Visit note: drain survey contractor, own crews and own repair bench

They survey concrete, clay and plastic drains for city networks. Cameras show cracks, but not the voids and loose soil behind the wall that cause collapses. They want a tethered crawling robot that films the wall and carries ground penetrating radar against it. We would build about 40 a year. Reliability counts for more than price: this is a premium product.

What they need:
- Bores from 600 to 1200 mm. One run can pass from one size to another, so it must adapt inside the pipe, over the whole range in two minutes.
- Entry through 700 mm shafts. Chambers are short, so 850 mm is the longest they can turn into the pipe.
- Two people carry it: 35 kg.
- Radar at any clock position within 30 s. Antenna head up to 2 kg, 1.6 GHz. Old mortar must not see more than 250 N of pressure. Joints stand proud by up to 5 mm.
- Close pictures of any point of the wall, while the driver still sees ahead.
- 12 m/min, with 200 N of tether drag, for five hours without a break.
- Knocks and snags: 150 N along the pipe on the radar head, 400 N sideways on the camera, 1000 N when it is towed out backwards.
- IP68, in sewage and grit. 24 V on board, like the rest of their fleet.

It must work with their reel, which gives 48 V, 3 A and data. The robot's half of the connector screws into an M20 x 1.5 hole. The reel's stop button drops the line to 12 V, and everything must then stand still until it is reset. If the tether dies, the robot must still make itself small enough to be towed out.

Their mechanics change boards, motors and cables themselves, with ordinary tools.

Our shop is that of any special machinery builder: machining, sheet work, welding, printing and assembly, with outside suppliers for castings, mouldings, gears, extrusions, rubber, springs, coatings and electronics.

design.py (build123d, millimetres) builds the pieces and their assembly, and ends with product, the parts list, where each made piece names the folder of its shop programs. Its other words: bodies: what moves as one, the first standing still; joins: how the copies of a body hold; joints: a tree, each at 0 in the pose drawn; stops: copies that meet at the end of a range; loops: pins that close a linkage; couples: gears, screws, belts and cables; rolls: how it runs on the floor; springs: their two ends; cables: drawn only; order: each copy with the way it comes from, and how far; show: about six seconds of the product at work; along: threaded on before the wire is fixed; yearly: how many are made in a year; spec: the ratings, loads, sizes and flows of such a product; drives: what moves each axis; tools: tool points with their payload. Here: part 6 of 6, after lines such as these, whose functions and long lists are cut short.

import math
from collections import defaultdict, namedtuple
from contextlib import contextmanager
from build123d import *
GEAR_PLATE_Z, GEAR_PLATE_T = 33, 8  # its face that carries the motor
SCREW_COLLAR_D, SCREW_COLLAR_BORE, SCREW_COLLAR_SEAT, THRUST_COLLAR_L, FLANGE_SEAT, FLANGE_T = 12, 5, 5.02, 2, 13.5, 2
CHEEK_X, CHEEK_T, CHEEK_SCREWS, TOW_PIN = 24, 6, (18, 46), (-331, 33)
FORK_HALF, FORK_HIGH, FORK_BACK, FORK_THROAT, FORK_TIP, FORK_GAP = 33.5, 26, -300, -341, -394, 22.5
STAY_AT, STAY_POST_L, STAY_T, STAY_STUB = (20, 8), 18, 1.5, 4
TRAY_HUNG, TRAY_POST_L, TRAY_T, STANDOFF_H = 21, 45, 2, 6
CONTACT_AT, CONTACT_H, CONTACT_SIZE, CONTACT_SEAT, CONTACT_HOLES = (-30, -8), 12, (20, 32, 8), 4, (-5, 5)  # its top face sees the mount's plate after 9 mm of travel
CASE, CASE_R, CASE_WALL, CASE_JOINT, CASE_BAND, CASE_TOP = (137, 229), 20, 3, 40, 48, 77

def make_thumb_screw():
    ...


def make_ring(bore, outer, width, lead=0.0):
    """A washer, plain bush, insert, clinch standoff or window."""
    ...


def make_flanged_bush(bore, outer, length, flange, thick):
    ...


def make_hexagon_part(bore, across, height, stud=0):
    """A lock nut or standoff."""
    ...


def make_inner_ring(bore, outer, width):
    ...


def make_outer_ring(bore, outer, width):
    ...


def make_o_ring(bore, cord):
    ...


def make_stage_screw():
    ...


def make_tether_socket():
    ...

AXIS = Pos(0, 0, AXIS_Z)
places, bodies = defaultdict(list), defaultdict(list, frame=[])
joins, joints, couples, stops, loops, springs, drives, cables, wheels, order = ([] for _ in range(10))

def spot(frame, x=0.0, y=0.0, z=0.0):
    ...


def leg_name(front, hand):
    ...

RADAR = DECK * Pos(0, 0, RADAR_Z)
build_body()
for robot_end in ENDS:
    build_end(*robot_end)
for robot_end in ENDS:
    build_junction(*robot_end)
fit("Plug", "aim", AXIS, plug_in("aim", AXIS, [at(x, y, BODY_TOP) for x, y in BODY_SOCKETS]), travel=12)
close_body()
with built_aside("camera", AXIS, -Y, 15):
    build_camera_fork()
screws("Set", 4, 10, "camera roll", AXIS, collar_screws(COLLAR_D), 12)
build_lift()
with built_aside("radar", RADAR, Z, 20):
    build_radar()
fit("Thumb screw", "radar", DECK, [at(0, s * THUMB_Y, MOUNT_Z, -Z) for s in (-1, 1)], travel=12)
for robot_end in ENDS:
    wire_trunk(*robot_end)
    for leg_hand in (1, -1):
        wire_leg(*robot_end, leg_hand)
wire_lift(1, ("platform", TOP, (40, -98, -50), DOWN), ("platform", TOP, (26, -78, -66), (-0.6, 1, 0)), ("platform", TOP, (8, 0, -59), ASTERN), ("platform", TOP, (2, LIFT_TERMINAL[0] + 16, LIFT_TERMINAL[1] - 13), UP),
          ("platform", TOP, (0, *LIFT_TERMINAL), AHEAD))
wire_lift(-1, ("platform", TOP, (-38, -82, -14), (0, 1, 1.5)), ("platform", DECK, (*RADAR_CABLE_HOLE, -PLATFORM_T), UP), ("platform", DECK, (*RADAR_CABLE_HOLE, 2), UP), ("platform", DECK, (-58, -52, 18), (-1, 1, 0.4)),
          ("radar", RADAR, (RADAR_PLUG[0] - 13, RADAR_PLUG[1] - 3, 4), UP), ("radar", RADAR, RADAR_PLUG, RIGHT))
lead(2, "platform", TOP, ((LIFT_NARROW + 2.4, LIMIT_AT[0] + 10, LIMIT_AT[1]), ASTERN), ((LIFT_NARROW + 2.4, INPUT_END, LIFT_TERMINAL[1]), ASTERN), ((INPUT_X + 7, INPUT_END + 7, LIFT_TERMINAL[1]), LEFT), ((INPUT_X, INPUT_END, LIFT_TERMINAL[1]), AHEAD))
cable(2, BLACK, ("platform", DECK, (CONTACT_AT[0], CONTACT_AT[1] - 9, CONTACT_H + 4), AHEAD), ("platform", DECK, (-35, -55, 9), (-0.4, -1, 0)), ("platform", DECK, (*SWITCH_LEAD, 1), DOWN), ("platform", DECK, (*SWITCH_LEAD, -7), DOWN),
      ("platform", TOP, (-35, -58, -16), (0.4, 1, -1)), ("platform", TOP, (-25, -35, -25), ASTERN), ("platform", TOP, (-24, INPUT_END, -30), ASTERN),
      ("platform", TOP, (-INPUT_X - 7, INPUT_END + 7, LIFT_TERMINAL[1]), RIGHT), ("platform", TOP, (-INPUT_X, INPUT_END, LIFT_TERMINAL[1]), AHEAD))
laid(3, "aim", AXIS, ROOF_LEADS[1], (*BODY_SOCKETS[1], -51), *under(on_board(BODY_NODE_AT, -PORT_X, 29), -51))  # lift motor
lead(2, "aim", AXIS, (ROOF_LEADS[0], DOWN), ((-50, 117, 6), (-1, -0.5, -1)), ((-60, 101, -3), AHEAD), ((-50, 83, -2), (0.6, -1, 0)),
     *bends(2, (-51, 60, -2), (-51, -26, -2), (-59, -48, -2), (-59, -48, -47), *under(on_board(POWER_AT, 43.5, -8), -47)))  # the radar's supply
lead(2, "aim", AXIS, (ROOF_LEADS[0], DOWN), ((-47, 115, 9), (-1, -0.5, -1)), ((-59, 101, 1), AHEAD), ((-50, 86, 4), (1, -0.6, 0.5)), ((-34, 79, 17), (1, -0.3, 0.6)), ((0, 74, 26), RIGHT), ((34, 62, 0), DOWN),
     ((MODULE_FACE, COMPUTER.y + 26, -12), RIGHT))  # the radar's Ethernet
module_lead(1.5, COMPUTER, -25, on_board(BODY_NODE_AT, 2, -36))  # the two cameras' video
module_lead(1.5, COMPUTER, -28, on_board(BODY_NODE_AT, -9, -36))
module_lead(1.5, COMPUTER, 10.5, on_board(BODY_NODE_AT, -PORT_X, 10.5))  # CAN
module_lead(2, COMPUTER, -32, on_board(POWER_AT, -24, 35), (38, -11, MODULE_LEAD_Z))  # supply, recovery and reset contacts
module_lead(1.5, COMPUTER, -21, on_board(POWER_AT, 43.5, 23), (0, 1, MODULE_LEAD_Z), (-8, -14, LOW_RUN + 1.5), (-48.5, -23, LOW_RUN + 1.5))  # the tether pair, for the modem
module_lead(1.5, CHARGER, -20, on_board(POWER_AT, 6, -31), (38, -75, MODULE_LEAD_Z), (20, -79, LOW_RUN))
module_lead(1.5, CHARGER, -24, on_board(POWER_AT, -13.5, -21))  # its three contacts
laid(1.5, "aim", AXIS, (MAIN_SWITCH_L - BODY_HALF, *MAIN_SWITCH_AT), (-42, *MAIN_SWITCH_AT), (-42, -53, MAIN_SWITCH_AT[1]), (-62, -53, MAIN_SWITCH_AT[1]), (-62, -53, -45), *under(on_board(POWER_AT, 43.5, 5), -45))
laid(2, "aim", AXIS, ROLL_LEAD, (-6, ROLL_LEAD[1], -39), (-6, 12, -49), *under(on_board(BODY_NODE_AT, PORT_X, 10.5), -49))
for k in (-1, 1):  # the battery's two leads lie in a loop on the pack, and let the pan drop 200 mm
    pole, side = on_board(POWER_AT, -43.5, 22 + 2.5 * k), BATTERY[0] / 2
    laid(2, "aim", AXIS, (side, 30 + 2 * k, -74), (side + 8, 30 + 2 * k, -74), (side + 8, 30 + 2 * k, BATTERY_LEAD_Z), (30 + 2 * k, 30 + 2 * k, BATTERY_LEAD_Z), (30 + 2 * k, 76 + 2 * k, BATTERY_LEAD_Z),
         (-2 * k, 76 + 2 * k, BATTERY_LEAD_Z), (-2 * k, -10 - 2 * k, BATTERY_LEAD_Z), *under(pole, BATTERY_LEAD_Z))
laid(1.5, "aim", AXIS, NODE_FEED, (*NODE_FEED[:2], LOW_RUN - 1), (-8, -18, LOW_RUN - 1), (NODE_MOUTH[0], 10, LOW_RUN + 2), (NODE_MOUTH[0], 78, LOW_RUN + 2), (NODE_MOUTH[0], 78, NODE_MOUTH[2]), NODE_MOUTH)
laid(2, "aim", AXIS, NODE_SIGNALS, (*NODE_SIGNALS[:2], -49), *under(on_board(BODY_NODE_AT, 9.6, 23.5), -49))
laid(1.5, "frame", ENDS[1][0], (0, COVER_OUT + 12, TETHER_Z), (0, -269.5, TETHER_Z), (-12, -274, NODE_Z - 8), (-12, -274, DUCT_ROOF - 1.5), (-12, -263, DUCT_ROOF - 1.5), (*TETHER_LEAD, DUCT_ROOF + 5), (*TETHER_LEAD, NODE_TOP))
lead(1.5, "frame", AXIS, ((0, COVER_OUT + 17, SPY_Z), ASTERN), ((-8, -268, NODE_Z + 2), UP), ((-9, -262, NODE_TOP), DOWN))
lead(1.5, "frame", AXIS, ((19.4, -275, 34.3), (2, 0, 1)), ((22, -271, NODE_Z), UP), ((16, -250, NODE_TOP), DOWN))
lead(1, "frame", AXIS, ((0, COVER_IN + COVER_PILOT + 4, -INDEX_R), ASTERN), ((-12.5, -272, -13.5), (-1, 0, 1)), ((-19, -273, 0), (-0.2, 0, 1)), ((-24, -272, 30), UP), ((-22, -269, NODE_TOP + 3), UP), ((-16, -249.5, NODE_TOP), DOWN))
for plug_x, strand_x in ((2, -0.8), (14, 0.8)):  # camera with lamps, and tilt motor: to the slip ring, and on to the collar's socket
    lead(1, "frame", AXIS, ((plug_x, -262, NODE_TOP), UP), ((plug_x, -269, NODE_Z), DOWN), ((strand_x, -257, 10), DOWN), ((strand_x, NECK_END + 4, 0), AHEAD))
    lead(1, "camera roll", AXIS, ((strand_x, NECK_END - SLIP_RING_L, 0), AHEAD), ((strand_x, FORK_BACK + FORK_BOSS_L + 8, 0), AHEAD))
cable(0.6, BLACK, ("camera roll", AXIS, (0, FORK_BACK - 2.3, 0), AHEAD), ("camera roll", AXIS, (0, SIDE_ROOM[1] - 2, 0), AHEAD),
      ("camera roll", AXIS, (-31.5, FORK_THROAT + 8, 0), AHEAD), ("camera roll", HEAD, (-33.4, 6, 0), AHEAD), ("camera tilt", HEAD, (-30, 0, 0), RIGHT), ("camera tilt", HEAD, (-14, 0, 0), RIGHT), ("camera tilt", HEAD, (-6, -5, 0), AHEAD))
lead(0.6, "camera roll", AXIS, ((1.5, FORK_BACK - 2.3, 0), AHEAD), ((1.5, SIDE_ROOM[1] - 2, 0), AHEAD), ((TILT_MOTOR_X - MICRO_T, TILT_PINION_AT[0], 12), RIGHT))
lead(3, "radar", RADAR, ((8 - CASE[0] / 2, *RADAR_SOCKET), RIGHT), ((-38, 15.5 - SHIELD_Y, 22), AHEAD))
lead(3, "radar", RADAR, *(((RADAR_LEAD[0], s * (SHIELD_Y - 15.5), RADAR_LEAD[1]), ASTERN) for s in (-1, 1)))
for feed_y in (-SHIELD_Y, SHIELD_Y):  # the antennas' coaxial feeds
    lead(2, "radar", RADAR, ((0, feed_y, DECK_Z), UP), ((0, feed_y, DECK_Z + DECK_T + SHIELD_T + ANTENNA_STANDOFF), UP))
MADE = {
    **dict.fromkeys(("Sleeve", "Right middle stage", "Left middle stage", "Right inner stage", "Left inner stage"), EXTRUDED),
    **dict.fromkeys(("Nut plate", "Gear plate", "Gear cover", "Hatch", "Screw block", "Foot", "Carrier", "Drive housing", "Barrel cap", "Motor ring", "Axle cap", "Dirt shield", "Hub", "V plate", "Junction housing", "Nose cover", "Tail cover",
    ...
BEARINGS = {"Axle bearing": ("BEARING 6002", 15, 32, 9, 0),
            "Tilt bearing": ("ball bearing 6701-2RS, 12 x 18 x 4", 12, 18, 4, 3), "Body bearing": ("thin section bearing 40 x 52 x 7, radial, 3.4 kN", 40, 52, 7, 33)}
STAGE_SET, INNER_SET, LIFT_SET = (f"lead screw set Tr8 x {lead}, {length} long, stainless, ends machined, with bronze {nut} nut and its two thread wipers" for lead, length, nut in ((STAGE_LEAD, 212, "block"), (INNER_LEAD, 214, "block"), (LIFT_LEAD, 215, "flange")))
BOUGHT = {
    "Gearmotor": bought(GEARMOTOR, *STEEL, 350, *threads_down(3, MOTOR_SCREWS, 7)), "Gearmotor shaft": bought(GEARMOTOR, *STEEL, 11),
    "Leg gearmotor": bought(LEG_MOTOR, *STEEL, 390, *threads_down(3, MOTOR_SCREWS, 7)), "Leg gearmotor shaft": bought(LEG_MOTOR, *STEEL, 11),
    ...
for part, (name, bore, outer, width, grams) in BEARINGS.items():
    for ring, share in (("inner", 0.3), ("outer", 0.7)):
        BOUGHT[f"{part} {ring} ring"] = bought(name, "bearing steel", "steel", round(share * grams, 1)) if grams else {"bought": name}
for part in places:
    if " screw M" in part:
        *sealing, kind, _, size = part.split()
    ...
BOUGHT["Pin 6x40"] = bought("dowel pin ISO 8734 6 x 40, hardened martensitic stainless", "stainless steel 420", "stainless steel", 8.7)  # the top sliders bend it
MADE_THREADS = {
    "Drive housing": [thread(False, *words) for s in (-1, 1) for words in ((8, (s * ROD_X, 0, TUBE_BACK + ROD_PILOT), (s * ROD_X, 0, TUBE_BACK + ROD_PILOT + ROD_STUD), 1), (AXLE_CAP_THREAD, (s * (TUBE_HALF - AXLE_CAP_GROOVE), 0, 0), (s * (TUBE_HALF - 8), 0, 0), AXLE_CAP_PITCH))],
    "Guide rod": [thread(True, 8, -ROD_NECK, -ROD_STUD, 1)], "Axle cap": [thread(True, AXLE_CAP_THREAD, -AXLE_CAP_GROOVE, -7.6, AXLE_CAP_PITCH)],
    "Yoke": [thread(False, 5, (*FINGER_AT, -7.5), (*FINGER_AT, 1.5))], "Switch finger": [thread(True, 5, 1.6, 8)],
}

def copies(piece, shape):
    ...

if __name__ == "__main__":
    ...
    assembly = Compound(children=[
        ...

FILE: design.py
        *copies("Stage screw", make_stage_screw()),  # Stage screw
        *copies("Stay post", make_hexagon_part(3, 5.5, STAY_POST_L, 5)),  # Stay post
        *copies("Switch nut", make_hexagon_part(16, 19, 3)),  # Switch nut
        *copies("Switch spacer", make_ring(3.2, 6, CONTACT_H)),  # Switch spacer
        *copies("Tether socket", make_tether_socket()),  # Tether socket
        *copies("Thrust bush", make_flanged_bush(5, 9, GEAR_PLATE_T, 13, FLANGE_T)),  # Thrust bush
        *copies("Thumb screw", make_thumb_screw()),  # Thumb screw
        *copies("Tilt bearing inner ring", make_inner_ring(*BEARINGS["Tilt bearing"][1:4])),  # Tilt bearing inner ring
        *copies("Tilt bearing outer ring", make_outer_ring(*BEARINGS["Tilt bearing"][1:4])),  # Tilt bearing outer ring
        *copies("Tray post", make_hexagon_part(3, 5.5, TRAY_POST_L, 6)),  # Tray post
        *copies("Tray standoff", make_ring(3, 4.2, STANDOFF_H)),  # Tray standoff
        *copies("Trunnion O-ring", make_o_ring(10.5, 1)),  # Trunnion O-ring
    ])

LEGS = [f"{leg_name(front, hand)} leg" for front in (True, False) for hand in (1, -1)]
product = {
    "name": "In-pipe ground penetrating radar robot",
    "yearly": 40,
    "pieces": {**{name: {"folder": name.lower().replace(" ", "_"), "material": material, "finish": finish, **({"threads": MADE_THREADS[name]} if name in MADE_THREADS else {})}
                  for name, (material, finish) in MADE.items()}, **BOUGHT},
    "bodies": dict(bodies),
    "joins": joins,
    "joints": joints,
    "loops": loops,
    "couples": couples,
    "stops": stops,
    "springs": springs,
    "drives": drives,
    "tools": [{"on": "Radar mount-1", "at": spot(RADAR, z=CASE_TOP + 3), "payload_kg": 2}],

    "rolls": {"along": [0, -1, 0], "wheels": wheels},
    # Rails. 48 V, 3 A: reel -> tether socket -> tail node board -> rear trunk -> charger, which tops up the battery.
    # 24 V, 15 A: battery (own protection) -> power board's main fuse -> relay and drive branch: 7 A fuse to each trunk (0.5 mm2), 3 A to the body node, 2 A on each motor port;
    # main switch and logic branch (3 A): a 1 A fuse each for the three nodes, the computer, the radar and the relay's coil. The charger's lead has 5 A.
    # 12 V, 1 A and 3.3 V, 0.1 A: converters on each node board, for cameras and controller. The lamp board makes its 0.5 A from the logic branch's 24 V.
    # Stop: the reel's latching button drops the tether from 48 to 12 V. After 50 ms at that level the charger's input-low contact opens, and the power board's self-holding latch relay drops; so it does with the main switch.
    # Both feeds of the drive relay's coil pass that latch. Then the motors short-brake, the aiming brake closes, and the lead screws and worms lock themselves.
    # Reset: the latch stays down whatever the tether does next. Only the computer's reset contact, pulsed from the tablet and fed by the input-good contact (48 V), picks it up, at power-up too.
    # Recovery: a tether at 0 V (cut, unplugged, dead reel) closes the charger's input-dead contact. If the latch still holds and the operator has armed recovery for this run,
    # the computer's second contact pulls the drive relay in again after a minute: on the battery the robot lowers the lift, aims it up, draws in the legs and lets its wheels run free for towing.
    # Wheel motors, 4 x 1.3 A (2 A peak), own driver and Hall sensors: end node board -> orange cable (24 V, CAN).
    # Leg motors, 4 x 1.3 A, with absolute encoders: end node board -> black cable, coiled inside the leg. The wheels creep while the legs move, to spare the tyres.
    # Aiming motor, 1.6 A with its brake and absolute encoder, which keeps the count without power: body node board. The trunks' clock springs take its half turn each way.
    # Lift motor, 1.3 A, with absolute encoder: body node board -> right scissor cable. The top limit and the wall-contact switch plug into its two inputs,
    # and its driver lowers the current limit as the lift rises, to 200 N at the platform.
    # Radar, 0.3 A and Ethernet: power board and computer -> left scissor cable -> digitiser -> transceiver -> coaxial feeds -> baluns.
    # Camera motors, 2 x 0.15 A with encoders: H-bridges on the nose node board. Roll finds its zero at the index switch, tilt where the head meets the fork.
    # Tilt motor, main camera and lamps (0.3 A, and a dimming line): slip ring -> collar plug -> flat cables; the camera's goes through the left trunnion. Guide camera: nose node board.
    # Video, on two miniature coaxial cores: front trunk -> power board -> body node board -> computer, whose modem taps the tether's pair ahead of the charger's chokes.
    "cables": cables,
    "order": order,
    "show": [
        {"move": {**dict.fromkeys(LEGS, -90), "lift": 58}, "seconds": 1.5},
        {"move": {**dict.fromkeys(LEGS, 0), "lift": 0}, "seconds": 1.5},
        {"move": {"roll": 400, "camera tilt": -60}, "seconds": 1.5},
        {"move": {"aim": 60, "camera roll": 120}, "seconds": 1.2},
        {"move": {"aim": -60, "camera roll": -120, "roll": 200}, "seconds": 1.8},
        {"move": {"aim": 0, "camera roll": 0, "camera tilt": 0, "roll": 0}, "seconds": 1.2},
    ],
    "spec": {"grams": 35000, "volts": 24, "ip": 68, "loads": [
        {"on": "Radar base-1", "newtons": 150, "way": [0, 1, 0], "at": spot(RADAR, z=CASE_JOINT)},
        {"on": "Camera fork-1", "newtons": 400, "way": [1, 0, 0], "at": spot(AXIS, -FORK_HALF, FORK_TIP + 4)},
        {"on": "Tow rod-1", "newtons": 1000, "way": [0, 1, 0], "at": spot(AXIS, 0, -TOW_PIN[0], TOW_PIN[1])},
    ]},
}
